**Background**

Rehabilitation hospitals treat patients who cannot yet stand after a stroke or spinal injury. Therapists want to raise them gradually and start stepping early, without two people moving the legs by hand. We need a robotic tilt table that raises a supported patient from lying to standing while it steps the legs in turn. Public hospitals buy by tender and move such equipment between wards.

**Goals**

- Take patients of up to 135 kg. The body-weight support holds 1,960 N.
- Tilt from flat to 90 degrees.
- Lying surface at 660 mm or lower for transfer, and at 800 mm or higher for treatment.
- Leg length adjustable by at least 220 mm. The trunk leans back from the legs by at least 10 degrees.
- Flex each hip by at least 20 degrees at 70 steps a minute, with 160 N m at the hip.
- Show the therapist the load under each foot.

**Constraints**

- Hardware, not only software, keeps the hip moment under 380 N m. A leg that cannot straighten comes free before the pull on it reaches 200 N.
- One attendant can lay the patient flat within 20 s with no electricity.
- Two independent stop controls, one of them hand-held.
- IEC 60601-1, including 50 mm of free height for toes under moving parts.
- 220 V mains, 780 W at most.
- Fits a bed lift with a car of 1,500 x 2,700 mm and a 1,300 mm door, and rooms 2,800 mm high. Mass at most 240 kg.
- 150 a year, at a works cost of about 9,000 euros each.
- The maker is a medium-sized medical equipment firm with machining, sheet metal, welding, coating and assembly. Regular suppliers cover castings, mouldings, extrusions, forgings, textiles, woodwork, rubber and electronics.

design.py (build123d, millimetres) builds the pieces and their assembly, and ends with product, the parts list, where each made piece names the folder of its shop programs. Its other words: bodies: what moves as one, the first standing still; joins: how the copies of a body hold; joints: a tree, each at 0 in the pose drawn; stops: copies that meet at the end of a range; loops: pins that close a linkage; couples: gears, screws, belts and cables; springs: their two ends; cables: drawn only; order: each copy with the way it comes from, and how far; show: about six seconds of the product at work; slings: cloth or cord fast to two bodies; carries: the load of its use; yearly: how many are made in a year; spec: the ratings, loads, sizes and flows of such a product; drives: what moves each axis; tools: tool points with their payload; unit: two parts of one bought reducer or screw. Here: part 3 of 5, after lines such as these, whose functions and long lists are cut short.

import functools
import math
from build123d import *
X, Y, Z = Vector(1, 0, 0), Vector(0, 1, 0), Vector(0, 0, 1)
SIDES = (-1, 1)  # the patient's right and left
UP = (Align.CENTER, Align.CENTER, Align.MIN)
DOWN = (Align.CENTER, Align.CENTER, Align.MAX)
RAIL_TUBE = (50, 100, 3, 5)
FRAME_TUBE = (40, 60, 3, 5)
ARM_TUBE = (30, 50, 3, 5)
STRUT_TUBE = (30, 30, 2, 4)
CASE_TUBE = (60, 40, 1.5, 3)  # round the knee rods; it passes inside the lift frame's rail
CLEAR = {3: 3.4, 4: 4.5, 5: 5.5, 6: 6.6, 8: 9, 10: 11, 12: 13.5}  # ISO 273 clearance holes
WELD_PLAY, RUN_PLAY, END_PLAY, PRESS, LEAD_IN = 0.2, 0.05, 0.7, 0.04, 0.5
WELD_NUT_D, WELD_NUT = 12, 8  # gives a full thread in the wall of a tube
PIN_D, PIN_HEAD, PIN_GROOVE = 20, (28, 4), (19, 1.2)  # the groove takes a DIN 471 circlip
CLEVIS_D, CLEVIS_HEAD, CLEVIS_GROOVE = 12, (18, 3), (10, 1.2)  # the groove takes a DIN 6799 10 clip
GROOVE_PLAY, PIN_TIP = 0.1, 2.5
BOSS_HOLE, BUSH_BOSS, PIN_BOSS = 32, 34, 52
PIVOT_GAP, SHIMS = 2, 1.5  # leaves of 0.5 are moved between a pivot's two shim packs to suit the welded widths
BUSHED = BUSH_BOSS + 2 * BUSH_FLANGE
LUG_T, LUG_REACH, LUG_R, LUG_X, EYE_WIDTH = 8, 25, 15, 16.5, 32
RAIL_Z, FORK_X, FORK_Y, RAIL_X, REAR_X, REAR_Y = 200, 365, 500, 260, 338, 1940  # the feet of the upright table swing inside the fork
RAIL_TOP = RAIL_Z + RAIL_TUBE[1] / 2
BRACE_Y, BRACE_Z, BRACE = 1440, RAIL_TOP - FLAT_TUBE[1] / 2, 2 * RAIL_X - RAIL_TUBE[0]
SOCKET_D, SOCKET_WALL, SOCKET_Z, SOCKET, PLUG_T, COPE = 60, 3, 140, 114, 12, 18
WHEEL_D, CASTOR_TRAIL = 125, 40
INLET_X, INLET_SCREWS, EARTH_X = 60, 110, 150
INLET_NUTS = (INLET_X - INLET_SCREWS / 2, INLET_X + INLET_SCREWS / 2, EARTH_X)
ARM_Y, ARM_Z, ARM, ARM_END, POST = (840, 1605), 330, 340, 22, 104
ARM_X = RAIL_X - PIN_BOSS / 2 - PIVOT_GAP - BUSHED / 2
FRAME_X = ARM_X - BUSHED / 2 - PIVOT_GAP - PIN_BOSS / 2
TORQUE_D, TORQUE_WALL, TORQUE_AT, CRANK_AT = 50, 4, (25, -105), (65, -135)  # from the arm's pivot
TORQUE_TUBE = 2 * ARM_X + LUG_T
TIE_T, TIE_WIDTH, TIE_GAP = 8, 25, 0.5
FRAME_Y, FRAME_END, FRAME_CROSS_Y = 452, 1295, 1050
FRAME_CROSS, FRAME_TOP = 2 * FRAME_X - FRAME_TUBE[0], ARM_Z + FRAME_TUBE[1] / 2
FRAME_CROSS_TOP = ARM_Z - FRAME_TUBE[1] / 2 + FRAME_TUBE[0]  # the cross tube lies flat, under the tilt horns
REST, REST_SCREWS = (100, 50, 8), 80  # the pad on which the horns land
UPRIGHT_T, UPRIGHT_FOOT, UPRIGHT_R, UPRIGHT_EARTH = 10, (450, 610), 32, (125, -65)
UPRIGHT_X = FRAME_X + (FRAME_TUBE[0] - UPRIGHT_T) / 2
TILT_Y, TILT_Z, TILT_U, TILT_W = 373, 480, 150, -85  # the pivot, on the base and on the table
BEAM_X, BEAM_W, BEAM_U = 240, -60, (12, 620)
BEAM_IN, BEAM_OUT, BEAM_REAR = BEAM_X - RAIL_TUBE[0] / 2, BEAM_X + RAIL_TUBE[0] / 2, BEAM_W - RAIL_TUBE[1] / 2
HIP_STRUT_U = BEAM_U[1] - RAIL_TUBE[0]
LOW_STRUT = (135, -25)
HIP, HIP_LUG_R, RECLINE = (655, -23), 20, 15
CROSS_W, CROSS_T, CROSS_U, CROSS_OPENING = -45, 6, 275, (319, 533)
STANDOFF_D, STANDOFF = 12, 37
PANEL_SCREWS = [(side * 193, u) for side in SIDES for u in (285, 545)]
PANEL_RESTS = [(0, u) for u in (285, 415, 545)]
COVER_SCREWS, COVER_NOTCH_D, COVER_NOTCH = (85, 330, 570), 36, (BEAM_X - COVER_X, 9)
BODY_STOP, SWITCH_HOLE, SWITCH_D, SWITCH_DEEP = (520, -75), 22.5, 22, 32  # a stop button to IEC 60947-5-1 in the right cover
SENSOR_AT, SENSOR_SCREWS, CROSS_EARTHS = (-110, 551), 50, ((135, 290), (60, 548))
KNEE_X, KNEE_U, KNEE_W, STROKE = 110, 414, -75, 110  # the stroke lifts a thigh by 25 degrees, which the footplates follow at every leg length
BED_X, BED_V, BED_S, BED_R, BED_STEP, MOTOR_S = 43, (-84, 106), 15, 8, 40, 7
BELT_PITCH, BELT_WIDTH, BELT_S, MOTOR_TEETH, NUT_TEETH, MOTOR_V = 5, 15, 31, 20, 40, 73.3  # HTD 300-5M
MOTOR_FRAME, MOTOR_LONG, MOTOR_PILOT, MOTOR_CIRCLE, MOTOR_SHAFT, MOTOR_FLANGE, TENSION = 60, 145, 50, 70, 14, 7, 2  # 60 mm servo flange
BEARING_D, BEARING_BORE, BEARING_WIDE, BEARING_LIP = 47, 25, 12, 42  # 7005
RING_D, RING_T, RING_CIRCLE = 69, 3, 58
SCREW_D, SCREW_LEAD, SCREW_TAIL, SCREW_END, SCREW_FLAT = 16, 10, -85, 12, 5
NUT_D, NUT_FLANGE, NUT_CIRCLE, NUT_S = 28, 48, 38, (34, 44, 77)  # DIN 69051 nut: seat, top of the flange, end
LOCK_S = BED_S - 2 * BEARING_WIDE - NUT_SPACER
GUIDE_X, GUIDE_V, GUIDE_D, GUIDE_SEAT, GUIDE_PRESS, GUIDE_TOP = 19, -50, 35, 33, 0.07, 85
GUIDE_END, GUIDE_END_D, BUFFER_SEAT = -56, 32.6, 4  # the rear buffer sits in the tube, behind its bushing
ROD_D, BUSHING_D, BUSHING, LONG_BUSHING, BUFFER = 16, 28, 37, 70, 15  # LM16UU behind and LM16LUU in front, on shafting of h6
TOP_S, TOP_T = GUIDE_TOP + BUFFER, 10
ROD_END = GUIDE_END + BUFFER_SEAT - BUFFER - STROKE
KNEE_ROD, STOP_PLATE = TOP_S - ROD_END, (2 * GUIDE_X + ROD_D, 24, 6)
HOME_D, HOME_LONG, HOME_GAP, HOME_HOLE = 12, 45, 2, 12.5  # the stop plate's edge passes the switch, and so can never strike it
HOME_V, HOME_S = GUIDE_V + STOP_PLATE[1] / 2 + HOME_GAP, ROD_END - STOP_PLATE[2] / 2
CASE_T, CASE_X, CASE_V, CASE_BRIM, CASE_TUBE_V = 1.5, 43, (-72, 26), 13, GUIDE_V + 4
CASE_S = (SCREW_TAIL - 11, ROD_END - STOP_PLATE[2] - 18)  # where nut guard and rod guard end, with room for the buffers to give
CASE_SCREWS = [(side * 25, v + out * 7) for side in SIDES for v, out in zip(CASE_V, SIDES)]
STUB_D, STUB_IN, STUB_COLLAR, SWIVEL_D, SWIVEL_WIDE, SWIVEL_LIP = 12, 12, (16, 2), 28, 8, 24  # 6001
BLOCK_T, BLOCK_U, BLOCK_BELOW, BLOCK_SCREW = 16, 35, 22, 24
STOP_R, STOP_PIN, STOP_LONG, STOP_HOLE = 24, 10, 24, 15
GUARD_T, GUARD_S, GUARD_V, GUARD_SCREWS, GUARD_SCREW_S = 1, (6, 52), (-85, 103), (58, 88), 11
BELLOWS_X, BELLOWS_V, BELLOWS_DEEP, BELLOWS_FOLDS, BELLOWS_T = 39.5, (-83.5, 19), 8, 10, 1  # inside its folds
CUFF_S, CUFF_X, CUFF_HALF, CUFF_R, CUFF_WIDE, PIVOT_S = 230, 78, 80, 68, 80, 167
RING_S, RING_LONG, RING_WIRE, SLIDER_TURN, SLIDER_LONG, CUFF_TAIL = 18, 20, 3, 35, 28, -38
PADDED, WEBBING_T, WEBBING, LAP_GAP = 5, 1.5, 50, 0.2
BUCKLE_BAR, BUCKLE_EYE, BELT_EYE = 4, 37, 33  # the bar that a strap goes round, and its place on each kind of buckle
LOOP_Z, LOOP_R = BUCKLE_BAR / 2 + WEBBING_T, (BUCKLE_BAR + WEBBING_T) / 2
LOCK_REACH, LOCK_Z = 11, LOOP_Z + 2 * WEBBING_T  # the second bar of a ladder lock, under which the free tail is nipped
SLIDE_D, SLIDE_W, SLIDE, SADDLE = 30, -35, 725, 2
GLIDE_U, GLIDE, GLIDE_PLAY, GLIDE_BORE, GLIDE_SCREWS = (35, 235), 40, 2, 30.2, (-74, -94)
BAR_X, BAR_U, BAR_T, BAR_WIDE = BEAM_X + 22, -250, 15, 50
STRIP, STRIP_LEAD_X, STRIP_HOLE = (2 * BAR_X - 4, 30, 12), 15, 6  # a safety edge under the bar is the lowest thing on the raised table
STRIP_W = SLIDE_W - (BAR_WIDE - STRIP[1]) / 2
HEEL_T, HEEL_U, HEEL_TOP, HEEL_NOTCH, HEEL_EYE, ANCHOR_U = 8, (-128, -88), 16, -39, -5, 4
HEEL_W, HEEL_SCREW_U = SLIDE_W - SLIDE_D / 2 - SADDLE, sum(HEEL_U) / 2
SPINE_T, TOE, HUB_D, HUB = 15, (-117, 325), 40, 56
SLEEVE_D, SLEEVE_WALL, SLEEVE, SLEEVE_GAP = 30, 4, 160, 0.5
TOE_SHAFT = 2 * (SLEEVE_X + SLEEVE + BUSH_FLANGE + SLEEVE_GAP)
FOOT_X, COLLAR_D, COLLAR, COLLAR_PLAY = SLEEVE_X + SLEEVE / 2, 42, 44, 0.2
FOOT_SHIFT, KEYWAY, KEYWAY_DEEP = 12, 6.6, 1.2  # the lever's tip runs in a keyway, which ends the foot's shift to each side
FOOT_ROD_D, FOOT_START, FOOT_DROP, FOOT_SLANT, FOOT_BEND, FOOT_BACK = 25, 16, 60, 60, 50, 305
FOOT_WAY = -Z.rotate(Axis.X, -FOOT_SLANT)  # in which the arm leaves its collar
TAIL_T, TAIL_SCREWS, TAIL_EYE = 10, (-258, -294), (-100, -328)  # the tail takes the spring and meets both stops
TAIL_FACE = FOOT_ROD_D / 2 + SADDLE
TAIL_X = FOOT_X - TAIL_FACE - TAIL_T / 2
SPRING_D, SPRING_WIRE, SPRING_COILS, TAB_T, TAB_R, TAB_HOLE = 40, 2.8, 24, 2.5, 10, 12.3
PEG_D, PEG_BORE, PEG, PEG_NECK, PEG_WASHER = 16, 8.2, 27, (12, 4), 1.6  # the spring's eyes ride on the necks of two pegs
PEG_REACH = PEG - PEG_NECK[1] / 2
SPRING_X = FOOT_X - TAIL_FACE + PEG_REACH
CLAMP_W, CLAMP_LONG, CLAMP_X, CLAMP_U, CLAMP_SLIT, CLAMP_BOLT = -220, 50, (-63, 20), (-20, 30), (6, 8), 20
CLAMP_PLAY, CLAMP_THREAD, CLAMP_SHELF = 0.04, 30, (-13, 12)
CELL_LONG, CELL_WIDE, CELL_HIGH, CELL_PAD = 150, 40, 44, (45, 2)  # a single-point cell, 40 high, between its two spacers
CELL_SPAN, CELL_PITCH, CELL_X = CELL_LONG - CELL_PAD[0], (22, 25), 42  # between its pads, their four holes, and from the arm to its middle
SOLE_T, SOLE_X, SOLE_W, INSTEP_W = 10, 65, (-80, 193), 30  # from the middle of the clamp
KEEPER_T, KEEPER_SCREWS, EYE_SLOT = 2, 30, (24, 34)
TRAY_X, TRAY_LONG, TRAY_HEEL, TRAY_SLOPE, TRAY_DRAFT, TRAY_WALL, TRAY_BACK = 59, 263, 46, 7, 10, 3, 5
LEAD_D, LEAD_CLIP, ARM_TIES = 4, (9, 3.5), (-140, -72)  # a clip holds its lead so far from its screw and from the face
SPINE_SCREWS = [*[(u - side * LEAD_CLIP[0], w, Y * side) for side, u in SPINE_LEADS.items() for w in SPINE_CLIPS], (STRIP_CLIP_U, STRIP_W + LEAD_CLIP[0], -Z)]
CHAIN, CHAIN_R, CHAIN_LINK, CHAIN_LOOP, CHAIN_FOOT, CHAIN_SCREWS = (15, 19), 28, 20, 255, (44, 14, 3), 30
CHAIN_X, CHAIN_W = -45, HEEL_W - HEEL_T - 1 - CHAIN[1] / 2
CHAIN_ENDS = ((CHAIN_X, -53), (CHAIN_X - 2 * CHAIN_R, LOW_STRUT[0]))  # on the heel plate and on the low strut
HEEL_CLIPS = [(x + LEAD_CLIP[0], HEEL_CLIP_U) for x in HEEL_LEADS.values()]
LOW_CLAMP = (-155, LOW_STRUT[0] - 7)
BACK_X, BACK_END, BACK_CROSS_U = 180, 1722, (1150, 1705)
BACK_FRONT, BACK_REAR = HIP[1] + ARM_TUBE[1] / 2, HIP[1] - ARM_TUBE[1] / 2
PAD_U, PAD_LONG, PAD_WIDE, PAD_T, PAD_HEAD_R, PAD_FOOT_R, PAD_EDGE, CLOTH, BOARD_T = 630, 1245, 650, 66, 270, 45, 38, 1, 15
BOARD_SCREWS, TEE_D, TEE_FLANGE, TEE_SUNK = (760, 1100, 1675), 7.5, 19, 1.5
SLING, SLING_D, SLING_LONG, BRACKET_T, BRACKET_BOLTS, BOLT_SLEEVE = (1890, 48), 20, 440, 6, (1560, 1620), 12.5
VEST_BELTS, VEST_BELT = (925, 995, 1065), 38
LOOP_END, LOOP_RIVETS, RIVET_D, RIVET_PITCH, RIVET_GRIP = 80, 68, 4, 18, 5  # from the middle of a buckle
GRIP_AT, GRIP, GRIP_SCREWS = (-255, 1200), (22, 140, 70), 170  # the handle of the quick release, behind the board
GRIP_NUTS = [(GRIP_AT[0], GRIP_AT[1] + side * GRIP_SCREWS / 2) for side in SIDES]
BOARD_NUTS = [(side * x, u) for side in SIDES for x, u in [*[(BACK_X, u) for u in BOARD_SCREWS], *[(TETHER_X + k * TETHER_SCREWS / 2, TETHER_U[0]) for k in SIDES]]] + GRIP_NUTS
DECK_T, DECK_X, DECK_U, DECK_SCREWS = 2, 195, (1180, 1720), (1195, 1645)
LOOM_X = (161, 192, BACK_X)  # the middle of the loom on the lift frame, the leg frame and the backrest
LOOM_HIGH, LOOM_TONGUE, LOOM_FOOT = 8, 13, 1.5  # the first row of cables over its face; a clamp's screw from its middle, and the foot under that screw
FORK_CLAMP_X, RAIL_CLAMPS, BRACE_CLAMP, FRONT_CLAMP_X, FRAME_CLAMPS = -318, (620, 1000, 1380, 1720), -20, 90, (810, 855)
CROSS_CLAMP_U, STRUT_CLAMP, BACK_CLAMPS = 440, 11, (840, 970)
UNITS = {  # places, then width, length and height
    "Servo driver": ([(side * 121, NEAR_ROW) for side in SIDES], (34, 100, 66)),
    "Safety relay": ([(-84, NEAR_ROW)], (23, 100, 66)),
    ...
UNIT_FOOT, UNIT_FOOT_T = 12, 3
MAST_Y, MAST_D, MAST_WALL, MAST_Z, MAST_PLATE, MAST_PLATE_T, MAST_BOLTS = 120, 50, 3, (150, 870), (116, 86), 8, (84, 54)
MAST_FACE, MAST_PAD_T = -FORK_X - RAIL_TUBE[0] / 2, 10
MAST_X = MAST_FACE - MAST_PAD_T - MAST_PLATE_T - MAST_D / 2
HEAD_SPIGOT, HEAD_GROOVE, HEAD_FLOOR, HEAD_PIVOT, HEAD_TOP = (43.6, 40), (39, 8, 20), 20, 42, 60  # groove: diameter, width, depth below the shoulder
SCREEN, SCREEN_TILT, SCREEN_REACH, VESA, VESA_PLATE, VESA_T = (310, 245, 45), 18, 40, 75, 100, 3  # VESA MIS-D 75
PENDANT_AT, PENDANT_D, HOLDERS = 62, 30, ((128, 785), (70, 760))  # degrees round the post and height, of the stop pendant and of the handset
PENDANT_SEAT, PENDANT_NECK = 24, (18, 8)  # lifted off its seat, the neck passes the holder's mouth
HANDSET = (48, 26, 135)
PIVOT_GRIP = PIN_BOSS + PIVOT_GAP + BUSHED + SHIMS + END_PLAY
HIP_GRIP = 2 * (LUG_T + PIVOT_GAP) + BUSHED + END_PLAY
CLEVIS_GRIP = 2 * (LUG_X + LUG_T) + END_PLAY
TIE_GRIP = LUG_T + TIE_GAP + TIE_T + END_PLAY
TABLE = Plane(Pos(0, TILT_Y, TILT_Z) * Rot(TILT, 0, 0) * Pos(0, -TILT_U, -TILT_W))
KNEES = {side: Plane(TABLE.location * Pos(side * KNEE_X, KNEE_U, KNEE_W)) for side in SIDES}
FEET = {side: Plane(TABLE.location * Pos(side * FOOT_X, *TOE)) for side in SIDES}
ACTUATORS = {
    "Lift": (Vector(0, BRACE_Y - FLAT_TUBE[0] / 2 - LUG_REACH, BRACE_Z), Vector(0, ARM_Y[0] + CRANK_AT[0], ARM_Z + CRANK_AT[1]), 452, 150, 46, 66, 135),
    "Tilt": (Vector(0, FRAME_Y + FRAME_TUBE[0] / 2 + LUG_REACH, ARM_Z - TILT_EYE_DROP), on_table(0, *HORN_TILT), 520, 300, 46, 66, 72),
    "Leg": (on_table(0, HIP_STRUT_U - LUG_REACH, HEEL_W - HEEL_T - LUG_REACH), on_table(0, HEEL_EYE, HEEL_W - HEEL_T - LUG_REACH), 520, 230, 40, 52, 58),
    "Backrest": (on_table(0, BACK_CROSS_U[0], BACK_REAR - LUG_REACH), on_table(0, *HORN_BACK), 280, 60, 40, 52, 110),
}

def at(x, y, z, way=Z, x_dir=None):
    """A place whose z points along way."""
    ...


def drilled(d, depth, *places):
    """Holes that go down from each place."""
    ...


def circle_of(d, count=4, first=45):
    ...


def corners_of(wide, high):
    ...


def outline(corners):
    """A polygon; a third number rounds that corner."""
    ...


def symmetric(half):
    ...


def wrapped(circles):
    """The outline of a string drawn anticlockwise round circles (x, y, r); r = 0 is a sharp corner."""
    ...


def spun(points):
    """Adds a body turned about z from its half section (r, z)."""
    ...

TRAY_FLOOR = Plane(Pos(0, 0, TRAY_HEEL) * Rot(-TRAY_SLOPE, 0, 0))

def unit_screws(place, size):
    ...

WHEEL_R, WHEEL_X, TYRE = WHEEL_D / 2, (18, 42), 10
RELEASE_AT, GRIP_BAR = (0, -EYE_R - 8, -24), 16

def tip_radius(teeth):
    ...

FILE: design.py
def make_toothed_belt():
    round_both = lambda more: wrapped([(0, 0, tip_radius(NUT_TEETH) + more), (0, MOTOR_V, tip_radius(MOTOR_TEETH) + more)])
    with BuildPart() as belt:  # its back only, without the teeth
        extrude(round_both(1.7), BELT_WIDTH / 2, both=True)
        extrude(round_both(0), BELT_WIDTH / 2, both=True, mode=Mode.SUBTRACT)
    return belt.part


def make_ball_screw():
    with BuildPart() as screw:
        spun([(0, SCREW_TAIL), (SCREW_D / 2, SCREW_TAIL), (SCREW_D / 2, TOP_S), (SCREW_END / 2, TOP_S), (SCREW_END / 2, TOP_S + TOP_T - 0.5), (0, TOP_S + TOP_T - 0.5)])
        with Locations((0, SCREW_FLAT, TOP_S)):
            Box(SCREW_D, SCREW_D, TOP_T, align=(Align.CENTER, Align.MIN, Align.MIN), mode=Mode.SUBTRACT)
        drilled(6, 21, (0, 0, TOP_S + TOP_T))
    return screw.part


def make_ball_nut():
    seat, top, end = NUT_S
    with BuildPart() as nut:
        spun([(SCREW_D / 2 + 0.05, seat), (NUT_FLANGE / 2, seat), (NUT_FLANGE / 2, top), (NUT_D / 2, top), (NUT_D / 2, end), (SCREW_D / 2 + 0.05, end)])
        with Locations(*circle_of(NUT_CIRCLE)):
            Hole(CLEAR[5] / 2)
    return nut.part


def make_bellows():
    """Shut, from the belt guard to the top plate, round screw, nut and rods. Its folds are drawn square"""
    long, t = TOP_S - GUARD_S[1], BELLOWS_T
    rim = lambda more: symmetric([(BELLOWS_X + more, BELLOWS_V[0] - more, 27 + more), (BELLOWS_X + more, BELLOWS_V[1] + more, 5 + more)])
    with BuildPart() as bellows:
        extrude(rim(t), long)
        for k in range(BELLOWS_FOLDS):
            extrude(Plane.XY.offset(k * (long - 2 * t) / (BELLOWS_FOLDS - 1)) * rim(BELLOWS_DEEP), 2 * t)
        extrude(rim(0), long, mode=Mode.SUBTRACT)
    return bellows.part


def make_lock_nut():
    with BuildPart() as nut:
        spun([(BEARING_BORE / 2, 0), (16, 0), (19, 2), (19, 7), (BEARING_BORE / 2, 7)])
        with PolarLocations(19, 4):
            Box(4, 5, 14, mode=Mode.SUBTRACT)
    return nut.part


def make_dowel(d, length=STOP_LONG):
    with BuildPart() as pin:
        Cylinder(d / 2, length, align=UP)
    return pin.part


def make_home_switch():
    with BuildPart() as switch:
        Cylinder(HOME_D / 2, HOME_LONG, align=DOWN)
    return switch.part


# Bought parts of the feet and the harness

CELL_HOLES = [(x, y + end) for end in (0, -CELL_SPAN) for x, y in corners_of(*CELL_PITCH)]


def make_load_cell():
    """Its fixed end stands on z = 0; the free end, toward -y, carries the plate."""
    heel, (pad, gap) = (CELL_LONG - CELL_SPAN) / 2, CELL_PAD
    toe = heel - CELL_LONG
    with BuildPart() as cell:
        extrude(Plane.YZ * outline([(heel, 0), (heel, CELL_HIGH - gap), (toe + pad, CELL_HIGH - gap), (toe + pad, CELL_HIGH), (toe, CELL_HIGH), (toe, gap), (heel - pad, gap), (heel - pad, 0)]),
                CELL_WIDE / 2, both=True)
        drilled(8, CELL_HIGH, *[(x, y, CELL_HIGH) for x, y in CELL_HOLES])
    return cell.part


SPRING_LOW = Vector(0, TOE[0] + TAIL_EYE[0] + (TAB_HOLE - PEG_NECK[0]) / 2, TOE[1] + TAIL_EYE[1])
SPRING_HIGH = Vector(0, ANCHOR_U, HEEL_W + PEG_REACH)


def make_foot_spring():
    """Along z from eye to eye: 98 long when free, 103 to 269 at work, for 25 to 108 N and 120 to 515 MPa.

    Its eyes are plates screwed into the end coils, so it has no hooks to tire. The coils are drawn as ridges on a tube
    """
    long, outer, inner = (SPRING_HIGH - SPRING_LOW).length, SPRING_D / 2, SPRING_D / 2 - SPRING_WIRE
    pitch = (long - 2 * TAB_R) / SPRING_COILS
    ridges = [point for k in range(SPRING_COILS) for point in ((inner + 0.5, TAB_R + k * pitch), (outer, TAB_R + (k + 0.5) * pitch))]
    with BuildPart() as spring:
        spun([(inner, TAB_R), *ridges, (inner + 0.5, long - TAB_R), (inner, long - TAB_R)])
        for end in (Plane.YZ, Plane((0, 0, long), x_dir=X, z_dir=Y)):
            with BuildSketch(end):
                add(symmetric([(TAB_R - 2, -TAB_R, 8), (inner + 0.2, TAB_R - 1), (inner + 0.2, TAB_R + 2 * SPRING_WIRE)]))
                Circle(TAB_HOLE / 2, mode=Mode.SUBTRACT)
            extrude(amount=TAB_T / 2, both=True)
    return spring.part


def buckle_bars(wide, *bars):
    """Adds bars along x, each at (y, z)."""
    with Locations(*[at(0, y, z, X) for y, z in bars]):
        Cylinder(BUCKLE_BAR / 2, wide + 3)


BUCKLE_MOUTH, BUTTON_Y = -24, -2


def make_harness_buckle():
    with BuildPart() as buckle:
        extrude(symmetric([(28, BUCKLE_MOUTH, 5), (25, BUCKLE_EYE + 4, 5)]), 16)
        fillet(buckle.edges().group_by(Axis.Z)[-1], 4)
        with Locations((0, BUCKLE_EYE)):
            Box(VEST_BELT + 1.5, 12, 40, mode=Mode.SUBTRACT)
        buckle_bars(VEST_BELT, (BUCKLE_EYE, LOOP_Z))
        with Locations((0, BUTTON_Y, 16)):
            Box(30, 28, 5, align=DOWN, mode=Mode.SUBTRACT)
    return buckle.part


def make_buckle_tongue():
    """The steel half of the buckle, with the ladder lock."""
    end = -BUCKLE_EYE - LOCK_REACH
    with BuildPart() as tongue:
        extrude(symmetric([(WEBBING / 2 + 4, end - 3, 2), (WEBBING / 2 + 4, BUCKLE_MOUTH, 5)]), LOCK_Z + 2.5)
        extrude(symmetric([(WEBBING / 2 + 1, end - 3), (WEBBING / 2 + 1, 6 - BUCKLE_EYE)]), 2 * LOCK_Z, mode=Mode.SUBTRACT)
        buckle_bars(WEBBING, (-BUCKLE_EYE, LOOP_Z), (end, LOCK_Z))
    return tongue.part


def make_rivet(grip):
    head = [(RIVET_D / 2, 0), (3.5, 0), (2.5, 1.7), (0, 2.4)]
    with BuildPart() as rivet:
        spun([*[(r, -grip - z) for r, z in reversed(head)], *head])
    return rivet.part


def make_buckle_button():
    with BuildPart() as button:
        Box(30, 28, 6, align=UP)
    return button.part


def make_belt_buckle():
    end = BELT_EYE + LOCK_REACH
    with BuildPart() as buckle:
        extrude(symmetric([(24, side * (end + 4), 4) for side in SIDES]), 11)
        fillet(buckle.edges().group_by(Axis.Z)[-1], 2)
        with GridLocations(0, 2 * end, 1, 2):
            Box(VEST_BELT + 1.5, 2 * LOCK_REACH + 12, 30, mode=Mode.SUBTRACT)
        buckle_bars(VEST_BELT, *[(side * y, z) for side in SIDES for y, z in ((BELT_EYE, LOOP_Z), (end, LOCK_Z))])
        with Locations((0, 0, 5.5)):
            Box(26, 56, 6, mode=Mode.SUBTRACT)
        drilled(26, 11, (-30, 0, 11), (30, 0, 11))
    return buckle.part

def make_strap_ring():
    with BuildPart() as eye:
        with BuildSketch():
            RectangleRounded(RING_LONG, WEBBING + 2 + 2 * RING_WIRE, 4)
            RectangleRounded(RING_LONG - 2 * RING_WIRE, WEBBING + 2, 1, mode=Mode.SUBTRACT)
        extrude(amount=RING_WIRE)
    return eye.part


def make_strap_slider():
    """A flat loop round the lapped strap, curved about the middle of the cuff's corner, with a window in its face."""
    seat, wide = CUFF_R + 2 * WEBBING_T + LAP_GAP, WEBBING + LAP_GAP
    with BuildPart() as slider:
        with Locations(at(0, 0, 0, Y)):
            Cylinder(seat + RING_WIRE, 2 * wide)
            Cylinder(seat, wide, mode=Mode.SUBTRACT)
            Cylinder(CUFF_R, 2 * wide)
            Cylinder(CUFF_R - WEBBING_T, 2 * wide, mode=Mode.SUBTRACT)
        with BuildSketch():
            RectangleRounded(SLIDER_LONG, wide + 2 * RING_WIRE, 2)
            RectangleRounded(SLIDER_LONG - 2 * RING_WIRE, wide - 2, 1, mode=Mode.SUBTRACT)
        extrude(amount=2 * seat, mode=Mode.INTERSECT)
    return slider.part


# Bought electrics

def footed_case(size, screw=4):
    """Adds a case that stands on z = 0, with a screw foot at each end."""
    wide, long, high = size
    extrude(symmetric([(wide / 2, -long / 2, 3), (wide / 2, long / 2, 3)]), high)
    Box(min(wide - 6, 40), long + 2 * UNIT_FOOT, UNIT_FOOT_T, align=UP)
    drilled(CLEAR[screw], UNIT_FOOT_T, *[(x, y, UNIT_FOOT_T) for x, y in unit_screws((0, 0), size)])


def make_unit(name):
    """A supply, driver, relay or battery, with a strip of keyed sockets at each end."""
    size = UNITS[name][1]
    with BuildPart() as unit:
        footed_case(size)
        with Locations((0, 0, 10)):
            Box(size[0] - 7, size[1] + 2, size[2] - 13, align=UP)
        with Locations((0, 0, size[2])), GridLocations(8, 0, int(size[0] // 8) - 1, 1):
            Box(3, size[1] - 30, 2, mode=Mode.SUBTRACT)
    return unit.part


def make_earth_lug():
    with BuildPart() as lug:
        extrude(wrapped([(0, 0, 5), (16, -2, 0), (16, 2, 0)]), 1)
        with Locations(at(9, 0, 2.2, X)):
            Cylinder(2, 7, align=UP)
        Hole(5.3 / 2)
    return lug.part


def make_tilt_sensor():
    with BuildPart() as sensor:
        footed_case((36, SENSOR_SCREWS - UNIT_FOOT, 20))
    return sensor.part


def make_mains_inlet():
    with BuildPart() as inlet:
        footed_case((60, INLET_SCREWS - UNIT_FOOT, 45), 5)
        with Locations((0, 22, 45)):
            Box(16.5, 24.5, 16, align=DOWN, mode=Mode.SUBTRACT)  # IEC 60320 C14
        with Locations((0, -25, 45)):
            Box(22, 14, 5, align=UP)  # mains switch
    return inlet.part


GLASS, GLASS_T = (250, 188), 3


def make_touchscreen():
    """Its back lies on z = 0."""
    wide, high, deep = SCREEN
    with BuildPart() as screen:
        with BuildSketch(Plane.XY.offset(18)):
            RectangleRounded(wide, high, 7)
        extrude(amount=deep - 18)
        fillet(screen.edges().group_by(Axis.Z)[-1], 3)
        with BuildSketch():
            RectangleRounded(wide - 70, high - 60, 12)
        with BuildSketch(Plane.XY.offset(18)):
            RectangleRounded(wide - 30, high - 24, 12)
        loft()
        with Locations((0, 2, deep)):
            Box(*GLASS, GLASS_T + 2, align=DOWN, mode=Mode.SUBTRACT)
        with Locations((0, 72, 0)), GridLocations(10, 0, 20, 1):
            Box(4, 22, 3, mode=Mode.SUBTRACT)  # vents
        with Locations((0, -15, 0)), GridLocations(wide - 100, 10, 2, 11):
            Box(16, 4, 3, mode=Mode.SUBTRACT)  # side vents
        with Locations(at(0, high / 2, deep - 14, Y)), GridLocations(14, 0, 2, 1):
            Box(8, 14, 1, align=UP)  # keys on the top edge
        with Locations((0, 14 - high / 2, deep)):
            Cylinder(5, 1, align=UP)  # power key
        drilled(4, 10, *[at(x, y, 0, -Z) for x, y in corners_of(VESA, VESA)])
    return screen.part


def make_touch_glass():
    with BuildPart() as glass:
        Box(*GLASS, GLASS_T, align=UP)
    return glass.part


HANGER = [(20, 8, 3), (20, 0), (PENDANT_SEAT / 2, 0), (PENDANT_SEAT / 2, -VESA_T), (PENDANT_NECK[0] / 2, -VESA_T), (PENDANT_NECK[0] / 2, -PENDANT_NECK[1])]


def make_stop_pendant():
    with BuildPart() as pendant:
        spun([(0, 30), (6, 30), (9, 10), *HANGER, (PENDANT_D / 2, -PENDANT_NECK[1]), (PENDANT_D / 2, -125, 4), (0, -125)])
    return pendant.part


def make_handset():
    """A pair of keys for each actuator, and below them, sunk in a rim, the key that lays the table flat."""
    wide, deep, long = HANDSET
    with BuildPart() as handset:
        with Locations((0, 0, -PENDANT_NECK[1])):
            Box(deep, wide, long, align=DOWN)
        fillet(handset.edges(), 3.5)
        spun([(0, 8), *HANGER, (0, -PENDANT_NECK[1])])
        keys = Plane((deep / 2, 0, -long / 2), x_dir=Y, z_dir=X)
        with BuildSketch(keys):
            with GridLocations(20, 20, 2, 4):
                Circle(7)
            with Locations((0, -54)):
                SlotOverall(39, 19)
        extrude(amount=1)
        with BuildSketch(keys), Locations((0, -54)):
            SlotOverall(39, 19)
            SlotOverall(35, 15, mode=Mode.SUBTRACT)
        extrude(amount=4)
    return handset.part


def make_stop_switch():
    with BuildPart() as switch:
        spun([(0, -SWITCH_DEEP), (SWITCH_D / 2 - 2, -SWITCH_DEEP), (SWITCH_D / 2 - 2, -12), (SWITCH_D / 2, -12), (SWITCH_D / 2, 0), (20, 0), (20, 2), (14, 3), (14, 12), (0, 12)])
    return switch.part


def make_stop_mushroom():
    with BuildPart() as mushroom:
        spun([(0, 12), (10, 12), (10, 18), (20, 18), (20, 30, 8), (0, 30)])
    return mushroom.part


def make_safety_strip():
    with BuildPart() as strip:
        extrude(Plane.YZ * symmetric([(STRIP[1] / 2, 0), (STRIP[1] / 2, STRIP[2], 4)]), STRIP[0] / 2, both=True)
    return strip.part


def make_stop_button():
    with BuildPart() as button:
        spun([(0, 0), (8, 0), (8, 6), (PENDANT_D / 2, 6), (PENDANT_D / 2, 16, 6), (0, 16)])
    return button.part


# Putting it together

PLACES, BODIES, JOINS = {}, {"base": []}, []


def copies(name, piece):
    return [place * piece for place in PLACES[name]]


class Bench:
    """Pieces that are put together in one frame, in the order of their fitting."""

    def __init__(self, body, frame=Plane.XY, name=None):
        self.body, self.frame, self.name, self.steps = body, frame, name or body, []

    def way(self, direction):
        return self.frame.from_local_coords(direction) - self.frame.origin

    def put(self, piece, place, come=None, travel=70, body=None, along_with=False, in_place=None, **joins):
        """Fits the next copy of a piece. It comes along its own z unless told otherwise; joins name what it is joined to."""
        PLACES.setdefault(piece, []).append(self.frame.location * place)
        name = f"{piece}-{len(PLACES[piece])}"
        BODIES.setdefault(body or self.body, []).append(name)
        JOINS.extend([name, other, how] for how, others in joins.items() for other in ([others] if isinstance(others, str) else others))
        if along_with:
            self.steps[-1]["put"].append(name)
        elif in_place:
            self.steps.append({"put": [name], "in_place": in_place})
        else:
            self.steps.append({"put": [name], "from": self.way(come or Plane(place).z_dir), "travel": travel} if self.steps else {"put": [name]})
        return name

    def put_all(self, piece, places, **words):
        """Several copies that come the same way."""
        return [self.put(piece, place, along_with=k > 0, **words) for k, place in enumerate(places)]

    def screws(self, piece, *places, **words):
        return self.put_all(piece, places, travel=int(piece.rpartition("x")[2]) + 8, **words)

    def take(self, group, come, travel=150):
        self.steps += [{"group": group.name, "steps": group.steps}, {"put": ["@" + group.name], "from": self.way(come), "travel": travel}]

    def clamps(self, way, along, *spots):
        """Loom clamps on a face that looks that way, each with its screw further along."""
        places = [at(*spot, way, along) for spot in spots]
        self.put_all("Loom clamp", places, travel=25)
        self.screws("Button screw M4x8", *[place * Pos(LOOM_TONGUE, 0, LOOM_FOOT) for place in places])

    def clips(self, *places):
        """Lead clips on one face, each with its screw."""
        self.put_all("Lead clip", places, travel=20)
        self.screws("Button screw M4x8", *[place * Pos(0, 0, LOOM_FOOT) for place in places])

    def shims(self, x, y, z, side, come, body=None):
        """A pack that lies on the face at x, which looks to that side."""
        self.put("Shim pack", at(x, y, z, X * side), come, 40, body)

    def earth(self, place):
        """A lug with a screw of its own, on a spot that is masked from the paint."""
        self.put("Earth lug", place, travel=20)
        self.put("Earth screw", place * Pos(0, 0, 1), travel=20)

    def bushes(self, boss_name, x, y, z):
        for side in SIDES:
            self.put("Flanged bush", at(x + side * BUSH_BOSS / 2, y, z, X * side), travel=20, press=boss_name)

    def pin(self, piece, x, y, z, side, clip_from=None, body=None):
        """A pin whose head lies at x and looks to that side. A circlip goes over its tip, or an E-clip comes from the open side."""
        grip, groove = PINS[piece]
        pin, seat = self.put(piece, at(x, y, z, X * side), travel=grip + 8, body=body), x - side * (grip + groove[1] + GROOVE_PLAY / 2)
        if clip_from:
            self.steps[-1] = {"put": [pin], "path": [self.way(X * side * (grip + 8)), self.way(clip_from * 100)]}
            self.put("E-clip", at(seat, y, z, X * side, -clip_from), clip_from, 25, body)
        else:
            if piece == "Pivot pin":
                self.shims(x - side * grip, y, z, side, X * -side, body)
            self.put("Circlip", at(seat, y, z, X * side), X * -side, 15, body)

    def clevis(self, eye, base, parent, lug="Clevis lug"):
        """Two lugs round an actuator's eye, with their feet toward base."""
        eye = self.frame.to_local_coords(eye)
        self.put_all(lug, [at(side * (LUG_X + LUG_T / 2), eye.Y, eye.Z, X, base) for side in SIDES], come=-base, weld=parent)

    def actuator(self, name, bodies, come, clips_from, x_dir=X):
        """bodies: what carries the rear eye, the case, the rod, and what the rod pushes."""
        rear, eye = (self.frame.to_local_coords(p) for p in ACTUATORS[name][:2])
        self.put(f"{name} actuator", at(*rear, (eye - rear).normalized(), x_dir), come, 200, bodies[1])
        self.put(f"{name} actuator rod", at(*eye, (eye - rear).normalized(), x_dir), body=bodies[2], along_with=True)
        for end, body, clip_from in zip((rear, eye), bodies[::3], clips_from):
            self.pin("Clevis pin", LUG_X + LUG_T, end.Y, end.Z, 1, clip_from, body)


PINS = {"Pivot pin": (PIVOT_GRIP, PIN_GROOVE), "Hip pin": (HIP_GRIP, PIN_GROOVE), "Clevis pin": (CLEVIS_GRIP, CLEVIS_GROOVE), "Tie pin": (TIE_GRIP, CLEVIS_GROOVE)}
HANDS = {-1: "right", 1: "left"}
CASTORS = {f"{end} {HANDS[side]}": (side * x, y) for end, x, y in (("front", FORK_X, 0), ("rear", REAR_X, REAR_Y)) for side in SIDES}
TIE_X = ARM_X + LUG_T / 2 + TIE_GAP + TIE_T / 2
SCREEN_PIVOT = Vector(MAST_X, MAST_Y, MAST_Z[1] + HEAD_PIVOT)
SCREEN_FACE = Plane(Pos(SCREEN_PIVOT) * Rot(90 - SCREEN_TILT, 0, 0) * Pos(0, 0, SCREEN_REACH))
PENDANT, HANDSET_AT = (Plane(Pos(MAST_X, MAST_Y, z + VESA_T) * Rot(0, 0, turn) * Pos(PENDANT_AT, 0, 0)) for turn, z in HOLDERS)
DECK_W = BACK_REAR - DECK_T


def build_base():
    b = Bench("base")
    cross = b.put("Fork cross", at(0, FORK_Y, RAIL_Z))
    forks = [b.put("Fork rail", at(side * FORK_X, 0, RAIL_Z, Z * -side, Y), -Y, weld=cross) for side in SIDES]
    rails = b.put_all("Main rail", [at(side * RAIL_X, FORK_Y + RAIL_TUBE[0] / 2, RAIL_Z, Z, Y) for side in SIDES], come=Y, weld=cross)
    rear = b.put("Rear cross", at(0, REAR_Y, RAIL_Z), Y, weld=rails)
    brace = b.put("Base brace", at(0, BRACE_Y, BRACE_Z), weld=rails)
    b.clevis(ACTUATORS["Lift"][0], Y, brace)
    sockets = [b.put("Castor socket", at(x, y, SOCKET_Z), travel=130, weld=rail) for (x, y), rail in zip(CASTORS.values(), (*forks, rear, rear))]
    for (x, y), socket in zip(CASTORS.values(), sockets):
        b.put("Socket floor", at(x, y, SOCKET_Z), -Z, weld=socket)
    posts = {(side * RAIL_X, y): b.put("Lift post", at(side * RAIL_X, y, RAIL_TOP, Y, Z), Z, weld=rail) for y in ARM_Y for side, rail in zip(SIDES, rails)}
    for (x, y), post in posts.items():
        b.put("Pin boss", at(x - PIN_BOSS / 2, y, ARM_Z, X), weld=post)
    b.put("Post pad", at(MAST_FACE, MAST_Y, RAIL_Z, -X), weld=forks[0])
    back = REAR_Y + RAIL_TUBE[0] / 2
    b.put_all("Weld nut", [at(x, back - WELD_NUT, RAIL_Z, Y) for x in INLET_NUTS], weld=rear)
    for (x, y), post in posts.items():
        b.put("Frame cap", at(x, y, RAIL_TOP + POST), press=post)
    for (name, (x, y)), socket in zip(CASTORS.items(), sockets):
        b.put("Socket cap", at(x, y, SOCKET_Z + SOCKET), press=socket)
        b.put("Castor stem", at(x, y, SOCKET_Z), -Z, 30)
        b.put("Castor hood", at(x, y, SOCKET_Z), body=f"{name} castor", along_with=True)
        b.put("Castor wheels", at(x, y + CASTOR_TRAIL, WHEEL_R, X), body=f"{name} wheels", along_with=True)
        for side in SIDES:
            b.put("Castor tyre", at(x, y + CASTOR_TRAIL, WHEEL_R, X * side), body=f"{name} wheels", along_with=True)
    under = RAIL_TOP - RAIL_TUBE[1]
    b.clamps(-Z, X, (FORK_CLAMP_X, FORK_Y, under))
    b.clamps(-Z, Y, *[(math.copysign(RAIL_X, y - BRACE_Y), y, under) for y in RAIL_CLAMPS])
    b.clamps(Z, Y, *[(side * LOOM_X[0], BRACE_Y + BRACE_CLAMP, RAIL_TOP) for side in SIDES])
    b.put("Mains inlet", at(INLET_X, back, RAIL_Z, Y, Z))
    b.screws("Button screw M5x12", *[at(x, back + UNIT_FOOT_T, RAIL_Z, Y) for x in INLET_NUTS[:2]])
    b.earth(at(EARTH_X, back, RAIL_Z, Y, -Z))
    return b


def build_arms(name, y):
    b = Bench(name, Plane((0, y, ARM_Z)))
    torque = b.put("Torque tube", at(-TORQUE_TUBE / 2, *TORQUE_AT, X))
    arms, bosses = {}, {}
    for side in SIDES:
        if y == ARM_Y[0]:
            b.put("Lift lever", at(side * (LUG_X + LUG_T / 2), 0, 0, X), X * side, ARM_X, weld=torque)
        crank = b.put("Crank plate", at(side * ARM_X, 0, 0, X), X * side, weld=torque)
        arms[side] = b.put("Lift arm", at(side * ARM_X, 0, 0, Z, Y), weld=crank)
        for along in (0, -ARM):
            bosses[side * ARM_X, along] = b.put("Bush boss", at(side * ARM_X - BUSH_BOSS / 2, along, 0, X), weld=arms[side])
    for (x, along), boss_name in bosses.items():
        b.bushes(boss_name, x, along, 0)
    for side, arm in arms.items():
        b.put("Arm cap", at(side * ARM_X, ARM_END, 0, Y), press=arm)
        b.put("Arm cap", at(side * ARM_X, -ARM - ARM_END, 0, -Y), press=arm)
    return b


def build_lift_frame():
    b = Bench("lift frame")
    front = b.put("Frame front", at(0, FRAME_Y, ARM_Z))
    rails = [b.put("Frame rail", at(side * FRAME_X, FRAME_Y, ARM_Z, Z * -side, Y), Y, weld=front) for side in SIDES]
    b.put("Frame cross", at(0, FRAME_CROSS_Y, FRAME_CROSS_TOP - FRAME_TUBE[0] / 2, -Y), Z, weld=rails)
    b.clevis(ACTUATORS["Tilt"][0], -Y, front, "Tilt lug")
    boss_x, bosses = BEAM_IN - PIVOT_GAP - BUSHED / 2, []
    for side, rail in zip(SIDES, rails):
        b.put_all("Pin boss", [at(side * FRAME_X - PIN_BOSS / 2, y - ARM, ARM_Z, X) for y in ARM_Y], weld=rail)
        upright = b.put("Upright", at(side * UPRIGHT_X, TILT_Y, TILT_Z, X), Z, weld=rail)
        bosses.append(b.put("Bush boss", at(side * boss_x - BUSH_BOSS / 2, TILT_Y, TILT_Z, X), weld=upright))
    for side, rail, boss_name in zip(SIDES, rails, bosses):
        b.bushes(boss_name, side * boss_x, TILT_Y, TILT_Z)
        b.put("Frame cap", at(side * FRAME_X, FRAME_END, ARM_Z, Y), press=rail)
    b.clamps(Z, Y, *[(side * LOOM_X[0], y, FRAME_TOP) for side in SIDES for y in FRAME_CLAMPS])
    b.clamps(Z, X, (FRONT_CLAMP_X, FRAME_Y, FRAME_TOP))
    b.put("Table rest", at(0, FRAME_CROSS_Y, FRAME_CROSS_TOP))
    b.screws("Button screw M4x12", *[at(side * REST_SCREWS / 2, FRAME_CROSS_Y, FRAME_CROSS_TOP + REST[2]) for side in SIDES])
    b.earth(at(UPRIGHT_X - UPRIGHT_T / 2, TILT_Y + UPRIGHT_EARTH[0], TILT_Z + UPRIGHT_EARTH[1], -X, -Y))
    return b


def fit_lift(b):
    for name, y in zip(("front arms", "rear arms"), ARM_Y):
        b.take(build_arms(name, y), Z, 250)
        for side in SIDES:
            b.shims(side * (RAIL_X - PIN_BOSS / 2), y, ARM_Z, -side, Z)
            b.pin("Pivot pin", side * (RAIL_X + PIN_BOSS / 2), y, ARM_Z, side)
    for side in SIDES:
        b.put("Lift tie", at(side * TIE_X, ARM_Y[0] + CRANK_AT[0], ARM_Z + CRANK_AT[1], X), -Z, body=f"{HANDS[side]} tie")
        for name, y in zip(("front arms", "rear arms"), ARM_Y):
            b.pin("Tie pin", side * (ARM_X - LUG_T / 2), y + CRANK_AT[0], ARM_Z + CRANK_AT[1], -side, -Z, name)
    b.actuator("Lift", ("base", "lift case", "lift rod", "front arms"), -Z, (Z, -Z))
    b.take(build_lift_frame(), Z)
    for y in ARM_Y:
        for side in SIDES:
            b.shims(side * (FRAME_X + PIN_BOSS / 2), y - ARM, ARM_Z, side, Z, "lift frame")
            b.pin("Pivot pin", side * (ARM_X + BUSHED / 2 + END_PLAY), y - ARM, ARM_Z, side, body="lift frame")


def build_knee_drive(side):
    hand = HANDS[side]
    b = Bench(f"{hand} drive", KNEES[side])
    nut, rotor, ram = (f"{hand} {part}" for part in ("nut", "rotor", "ram"))
    bed = b.put("Drive baseplate", at(0, 0, 0))
    for k in SIDES:
        b.put("Stop pin", at(k * (BED_X - STOP_LONG / 2), -STOP_R, 0, X * k), press=bed)
        b.put("Stub shaft", at(k * BED_X, 0, 0, X * k), press=bed)
        guide = b.put("Guide tube", at(k * GUIDE_X, GUIDE_V, 0), travel=100, press=bed)
        b.put("Long bushing", at(k * GUIDE_X, GUIDE_V, GUIDE_TOP - LONG_BUSHING), travel=LONG_BUSHING + 10, glue=guide)
        b.put("Linear bushing", at(k * GUIDE_X, GUIDE_V, GUIDE_END + BUFFER_SEAT + BUSHING, -Z), glue=guide)
        b.put("End buffer", at(k * GUIDE_X, GUIDE_V, GUIDE_END + BUFFER_SEAT, -Z), glue=guide)
    for s in (BED_S - 2 * BEARING_WIDE, BED_S - BEARING_WIDE):
        b.put("Nut bearing outer", at(0, 0, s))
        b.put("Nut bearing inner", at(0, 0, s), body=nut, along_with=True)
    b.put("Bearing cover", at(0, 0, BED_S))
    b.screws("Button screw M4x10", *[at(x, v, BED_S + RING_T) for x, v in circle_of(RING_CIRCLE)])
    b.put("Nut spindle", at(0, 0, 0), body=nut)
    b.put("Nut spacer", at(0, 0, LOCK_S), -Z, body=nut)
    b.put("Lock nut", at(0, 0, LOCK_S, -Z), body=nut)
    b.put("Nut pulley", at(0, 0, BELT_S), body=nut)
    b.put("Servo motor", at(0, MOTOR_V, MOTOR_S), -Z)
    b.put("Servo rotor", at(0, MOTOR_V, MOTOR_S), body=rotor, along_with=True)
    b.screws("Cap screw M5x20", *[at(x, MOTOR_V + v, BED_S) for x, v in circle_of(MOTOR_CIRCLE)])
    b.put_all("Motor nut", [at(x, MOTOR_V + v, MOTOR_S - MOTOR_FLANGE, -Z) for x, v in circle_of(MOTOR_CIRCLE)], travel=MOTOR_LONG)
    b.put("Motor pulley", at(0, MOTOR_V, BELT_S), body=rotor)
    b.screws("Set screw M4x6", at(-MOTOR_SHAFT / 2 - 6, MOTOR_V, BELT_S, -X), body=rotor)
    b.put("Toothed belt", at(0, 0, BELT_S), in_place="wound")  # it is endless, and goes on together with the motor pulley
    b.put("Ball nut", at(0, 0, 0), travel=STROKE + 80, body=nut)
    b.put("Ball screw", at(0, 0, 0), body=ram, along_with=True)
    b.screws("Cap screw M5x25", *[at(x, v, NUT_S[1]) for x, v in circle_of(NUT_CIRCLE)], body=nut)
    b.put("Belt guard", at(0, 0, GUARD_S[1], -Z, -X), Z, 130)
    for k in SIDES:
        b.screws("Button screw M4x8", *[at(k * (BED_X + GUARD_T), v, GUARD_SCREW_S, X * k) for v in GUARD_SCREWS])
    for k, stub in zip(SIDES, [name for name in BODIES[b.body] if name.startswith("Stub")]):
        b.put("Swivel bearing inner", at(k * (BED_X + STUB_COLLAR[1]), 0, 0, X * k), press=stub)
        b.put("Swivel bearing outer", at(k * (BED_X + STUB_COLLAR[1]), 0, 0, X * k), body="leg frame", along_with=True)
        b.put("Bearing block", at(k * (BED_X + STUB_COLLAR[1]), 0, 0, X * -k, Y * -k), X * k, body="leg frame")
    return b


def fit_ram(table, side):
    b = Bench(f"{HANDS[side]} ram", KNEES[side])
    b.steps, drive = table.steps, f"{HANDS[side]} drive"
    rods = lambda s, way=Z: [at(k * GUIDE_X, GUIDE_V, s, way) for k in SIDES]
    b.put_all("Knee rod", rods(ROD_END), travel=KNEE_ROD)
    buffers = b.put_all("Rod buffer", rods(GUIDE_TOP))
    bellows = b.put("Bellows", at(0, 0, GUARD_S[1]), body=drive, glue=f"Belt guard-{len(PLACES['Belt guard'])}")
    b.put("Top plate", at(0, 0, TOP_S), glue=[*buffers, bellows])
    b.screws("Cap screw M8x25", *rods(TOP_S + TOP_T))
    b.put("Stop plate", at(0, GUIDE_V, ROD_END, -Z))
    b.screws("Button screw M8x20", *rods(ROD_END - STOP_PLATE[2], -Z))
    guard = Bench(drive, b.frame, f"{HANDS[side]} rod guard")
    case = guard.put("Nut guard", at(0, 0, CASE_S[0]))
    sleeve, wall = guard.put("Rod guard", at(0, CASE_TUBE_V, 0, Y, Z), -Z, weld=case), CASE_TUBE_V + CASE_TUBE[1] / 2
    guard.put("Switch nut", at(0, wall - CASE_TUBE[2], HOME_S, -Y, Z), -Z, 40)
    guard.put("Home switch", at(0, HOME_V, HOME_S, -Y), Y, 25)
    guard.put("Switch nut", at(0, wall, HOME_S, Y, Z), travel=HOME_LONG)
    guard.put("Guard cap", at(0, CASE_TUBE_V, CASE_S[1], -Z), press=sleeve)
    b.take(guard, -Z, KNEE_ROD)
    b.screws("Button screw M4x12", *[at(x, v, -BED_S - CASE_T, -Z) for x, v in CASE_SCREWS], body=drive)


def build_leg_frame():
    b = Bench("leg frame", TABLE)
    strut = b.put("Hip strut", at(0, HIP_STRUT_U + RAIL_TUBE[0] / 2, BEAM_W))
    beams = [b.put("Leg beam", at(side * BEAM_X, 0, BEAM_W, Z, Y), X * side, weld=strut) for side in SIDES]
    low_strut, low_face = b.put("Low strut", at(0, *LOW_STRUT), weld=beams), LOW_STRUT[1] - STRUT_TUBE[1] / 2
    chain_screws = lambda end, w: [at(end[0] + side * CHAIN_SCREWS / 2, end[1], w, -Z) for side in SIDES]
    b.put_all("Cover standoff", chain_screws(CHAIN_ENDS[1], low_face), weld=low_strut)
    crosspiece = b.put("Knee crosspiece", at(0, 0, CROSS_W), weld=[*beams, strut])
    b.clevis(ACTUATORS["Leg"][0], Y, strut)
    b.put_all("Tilt horn", [at(side * (LUG_X + LUG_T / 2), 0, 0, X) for side in SIDES], come=Y, weld=strut)
    b.put_all("Hip lug", [at(side * BACK_X + k * (BUSHED / 2 + PIVOT_GAP + LUG_T / 2), *HIP, X) for side in SIDES for k in SIDES], come=Y, weld=strut)
    b.put_all("Cover standoff", [at(x, u, CROSS_W + CROSS_T) for x, u in PANEL_SCREWS + PANEL_RESTS], weld=crosspiece)
    for side, beam in zip(SIDES, beams):
        b.put("Pin boss", at(side * BEAM_IN, TILT_U, TILT_W, X * side), weld=beam)
        b.put_all("Cover standoff", [at(side * BEAM_OUT, u, BEAM_W, X * side) for u in COVER_SCREWS], weld=beam)
    for side in SIDES:
        for u, way, travel in zip(GLIDE_U, (1, -1), (70, BEAM_U[1] - GLIDE_U[1] + GLIDE)):
            b.put("Glide block", at(side * (BEAM_X + GLIDE_PLAY / 2), u, BEAM_W, Y * side, Z), Y * -way, travel)
        b.screws("Cap screw M8x25", *[at(side * BEAM_OUT, u, w, X * side) for u in GLIDE_U for w in GLIDE_SCREWS])
    for side in SIDES:
        b.take(build_knee_drive(side), -Z)
        b.screws("Cap screw M6x20", *[at(side * KNEE_X + x, KNEE_U + u, CROSS_W + CROSS_T) for x, u in corners_of(2 * (BED_X + STUB_COLLAR[1]) + BLOCK_T, 2 * BLOCK_SCREW)])
        fit_ram(b, side)
    b.clamps(-Z, Y, *[(side * LOOM_X[1], CROSS_CLAMP_U, CROSS_W) for side in SIDES])
    b.clamps(-Z, -Y, *[(side * LOOM_X[1], HIP_STRUT_U + RAIL_TUBE[0] / 2 + STRUT_CLAMP, BEAM_REAR) for side in SIDES])
    b.clamps(-Z, Y, (*LOW_CLAMP, low_face))
    b.put("Tilt sensor", at(*SENSOR_AT, CROSS_W, -Z, Y))
    b.screws("Button screw M4x8", *[at(SENSOR_AT[0] + side * SENSOR_SCREWS / 2, SENSOR_AT[1], CROSS_W - UNIT_FOOT_T, -Z) for side in SIDES])
    for spot, barrel in zip(CROSS_EARTHS, (-Y, X)):
        b.earth(at(*spot, CROSS_W, -Z, barrel))
    b.take(build_carriage(), -Y, SLIDE + BAR_U + 20)
    b.actuator("Leg", ("leg frame", "leg frame", "carriage", "carriage"), -Z, (-Z, -Z), -X)
    b.put("Drag chain", at(0, 0, CHAIN_W), -Z)
    b.put("Drag chain end", at(0, 0, CHAIN_W), body="carriage", along_with=True)
    b.screws("Button screw M5x12", *chain_screws(CHAIN_ENDS[1], low_face - STANDOFF - CHAIN_FOOT[2]))
    b.screws("Button screw M5x10", *chain_screws(CHAIN_ENDS[0], HEEL_W - HEEL_T - CHAIN_FOOT[2]), body="carriage")
    return b


def build_foot(side):
    b = Bench(f"{HANDS[side]} foot", FEET[side])
    collar = b.put("Foot collar", at(-COLLAR / 2, 0, 0, X))
    arm = b.put("Foot arm", at(0, 0, 0), FOOT_WAY, weld=collar)
    b.put("Foot clamp", at(0, -FOOT_DROP, CLAMP_W, Z * side, X * side), -Z, 200, clamp=arm)
    b.put_all("Arm saddle", [at(-side * TAIL_FACE, -FOOT_DROP, w, X * side) for w in TAIL_SCREWS], come=X * -side)
    b.put("Arm tail", at(side * (TAIL_X - FOOT_X), 0, 0, X), X * -side)
    b.screws("Cap screw M10x35", *[at(-side * (TAIL_FACE + TAIL_T), -FOOT_DROP, w, X * -side) for w in TAIL_SCREWS])
    sleeve = b.put("Toe sleeve", at(-SLEEVE / 2, 0, 0, X, Z), travel=SLEEVE)
    for k in SIDES:
        b.put("Flanged bush", at(k * SLEEVE / 2, 0, 0, X * k), press=sleeve)
    b.put("Short clamp lever", at(0, 0, SLEEVE_D / 2 - KEYWAY_DEEP + 10, Z, Y.rotate(Axis.Z, 15 + side * 30)))
    b.put("Long clamp lever", at(side * CLAMP_X[1], CLAMP_BOLT - FOOT_DROP, CLAMP_W, X * side, -Y.rotate(Axis.X, 15)))
    for w in ARM_TIES:
        b.put("Cable tie", at(0, -FOOT_DROP, w, Z, X * -side), in_place="tied", tie=arm)
    low, shelf = CLAMP_U[0] - FOOT_DROP, CLAMP_SHELF[1] - FOOT_DROP
    b.put("Load cell", at(-side * CELL_X, shelf, CLAMP_W, Y))
    b.screws("Cap screw M8x50", *[at(x - side * CELL_X, low, CLAMP_W + w, -Y) for x, w in corners_of(*CELL_PITCH)])
    sole, instep = shelf + CELL_HIGH + SOLE_T, CLAMP_W + INSTEP_W
    plate = b.put("Footplate", at(0, sole - SOLE_T, CLAMP_W, Y))
    b.screws("Countersunk screw M8x30", *[at(x - side * CELL_X, sole, CLAMP_W + CELL_SPAN + w, Y) for x, w in corners_of(*CELL_PITCH)])
    b.put("Foot tray", at(0, sole, CLAMP_W + SOLE_W[0] + TRAY_BACK, -Y) * TRAY_FLOOR.location.inverse(), Y, glue=plate)
    edge = lambda k, out, w=0: at(k * (SOLE_X + out), sole - SOLE_T / 2, instep + w, X * k, Z * -k)
    b.put("Strap eye", edge(side, 0))
    b.screws("Button screw M4x10", *[edge(side, KEEPER_T, end * KEEPER_SCREWS / 2) for end in SIDES])
    b.put("Foot strap", at(0, sole, instep, Y, X * side), in_place="threaded")
    b.put("Strap keeper", edge(-side, WEBBING_T))
    b.screws("Button screw M4x10", *[edge(-side, WEBBING_T + KEEPER_T, end * KEEPER_SCREWS / 2) for end in SIDES])
    return b

def build_carriage():
    b = Bench("carriage", TABLE)
    bar = b.put("Foot bar", at(0, BAR_U - BAR_T, SLIDE_W, Y))
    spine = b.put("Foot spine", at(0, 0, 0, X), Y, weld=bar)
    b.put("Toe hub", at(-HUB / 2, *TOE, X), Y, weld=spine)
    b.put_all("Stop pad", [at(side * TAIL_X, BAR_U, SLIDE_W, Y) for side in SIDES], glue=bar)
    b.clips(*[at(SPINE_T / 2, u, w, X, to_lead) for u, w, to_lead in SPINE_SCREWS])
    b.put("Toe shaft", at(-TOE_SHAFT / 2, *TOE, X), travel=TOE_SHAFT)
    b.screws("Set screw M8x10", at(0, TOE[0] + PIN_D / 2 + 10, TOE[1], Y))
    for side in SIDES:
        b.take(build_foot(side), X * side, 250)
        b.put("End washer", at(side * TOE_SHAFT / 2, *TOE, X * side))
        b.screws("Button screw M8x20", at(side * (TOE_SHAFT / 2 + 2), *TOE, X * side))
    b.put_all("Carriage rod", [at(side * BEAM_X, BAR_U, SLIDE_W, Y) for side in SIDES])
    b.screws("Countersunk screw M12x35", *[at(side * BEAM_X, BAR_U - BAR_T, SLIDE_W, -Y) for side in SIDES])
    b.put("Safety strip", at(0, BAR_U - BAR_T, STRIP_W, -Y), glue=bar)
    heel = Bench("carriage", TABLE, "heel plate")
    heel.clevis(ACTUATORS["Leg"][1], Z, heel.put("Heel plate", at(0, 0, HEEL_W - HEEL_T)))
    b.put_all("Saddle washer", [at(side * BEAM_X, HEEL_SCREW_U, HEEL_W) for side in SIDES], come=-Z)
    b.take(heel, -Z)
    b.screws("Button screw M8x20", *[at(side * BEAM_X, HEEL_SCREW_U, HEEL_W - HEEL_T, -Z) for side in SIDES])
    b.clips(*[at(x, u, HEEL_W - HEEL_T, -Z, -X) for x, u in HEEL_CLIPS])
    for side in SIDES:
        pegs = [at(side * (FOOT_X - TAIL_FACE), TOE[0] + TAIL_EYE[0], TOE[1] + TAIL_EYE[1], X * side), at(side * SPRING_X, ANCHOR_U, HEEL_W)]
        bodies = [f"{HANDS[side]} foot", "carriage"]
        spring = Bench("carriage", TABLE, f"{HANDS[side]} spring")
        spring.put("Foot spring", at(*(SPRING_LOW + X * side * SPRING_X), (SPRING_HIGH - SPRING_LOW).normalized()))
        for peg, body in zip(pegs, bodies):
            spring.put("Spring peg", peg, -Plane(peg).z_dir, 20, body)
        b.take(spring, X * side, 60)
        for peg, body in zip(pegs, bodies):
            b.put("Peg washer", peg * Pos(0, 0, PEG), travel=15, body=body)
            b.screws("Button screw M8x40", peg * Pos(0, 0, PEG + PEG_WASHER), body=body)
    return b


def build_backrest():
    b = Bench("backrest", TABLE)
    first = b.put("Back rail", at(-BACK_X, 0, HIP[1], Z, Y))
    crosses = b.put_all("Back cross", [at(0, u, HIP[1]) for u in BACK_CROSS_U], come=X, weld=first)
    rails = [first, b.put("Back rail", at(BACK_X, 0, HIP[1], Z, Y), X, weld=crosses)]
    b.clevis(ACTUATORS["Backrest"][0], Z, crosses[0])
    bosses = [b.put("Bush boss", at(side * BACK_X - BUSH_BOSS / 2, *HIP, X), weld=rail) for side, rail in zip(SIDES, rails)]
    for side, rail in zip(SIDES, rails):
        b.put_all("Bolt sleeve", [at(side * BACK_X - ARM_TUBE[0] / 2, u, HIP[1], X) for u in BRACKET_BOLTS], weld=rail)
        b.put_all("Weld nut", [at(side * BACK_X, u, BACK_REAR + WELD_NUT, -Z) for u in DECK_SCREWS], weld=rail)
    for side, rail, boss_name in zip(SIDES, rails, bosses):
        b.bushes(boss_name, side * BACK_X, *HIP)
        b.put("Arm cap", at(side * BACK_X, BACK_END, HIP[1], Y), press=rail)
    b.clamps(-Z, Y, *[(side * LOOM_X[2], u, BACK_REAR) for side in SIDES for u in BACK_CLAMPS])
    face = BACK_X + ARM_TUBE[0] / 2
    sling = Bench("backrest", TABLE, "sling frame")
    bar = sling.put("Sling bar", at(-SLING_LONG / 2, *SLING, X))
    for side in SIDES:
        sling.put("Sling bracket", at(side * (face + BRACKET_T / 2), 0, 0, X), X * side, weld=bar)
    b.take(sling, Y, 250)
    for side in SIDES:
        b.screws("Cap screw M8x25", *[at(side * (face + BRACKET_T), u, HIP[1], X * side) for u in BRACKET_BOLTS])
    pad = Bench("backrest", TABLE, "back pad")
    board = pad.put("Back board", at(0, PAD_U, BACK_FRONT))
    pad.put_all("Tee nut", [at(x, u, BACK_FRONT + BOARD_T - TEE_SUNK) for x, u in BOARD_NUTS], press=board)
    foam = pad.put("Pad foam", at(0, PAD_U, BACK_FRONT), glue=board)
    pad.put("Pad cover", at(0, PAD_U, BACK_FRONT), travel=100, glue=[board, foam])
    b.take(pad, Z)
    b.put_all("Button screw M6x16", [at(side * BACK_X, u, BACK_FRONT - ARM_TUBE[2], -Z) for side in SIDES for u in BOARD_SCREWS])
    b.put("Release handle", at(*GRIP_AT, BACK_FRONT, -Z))
    b.put("Release trigger", at(*GRIP_AT, BACK_FRONT - GRIP[2] + GRIP_BAR, -Z), along_with=True)
    b.screws("Button screw M6x16", *[at(x, u, BACK_FRONT - UNIT_FOOT_T, -Z) for x, u in GRIP_NUTS])
    fit_electrics(b)
    return b
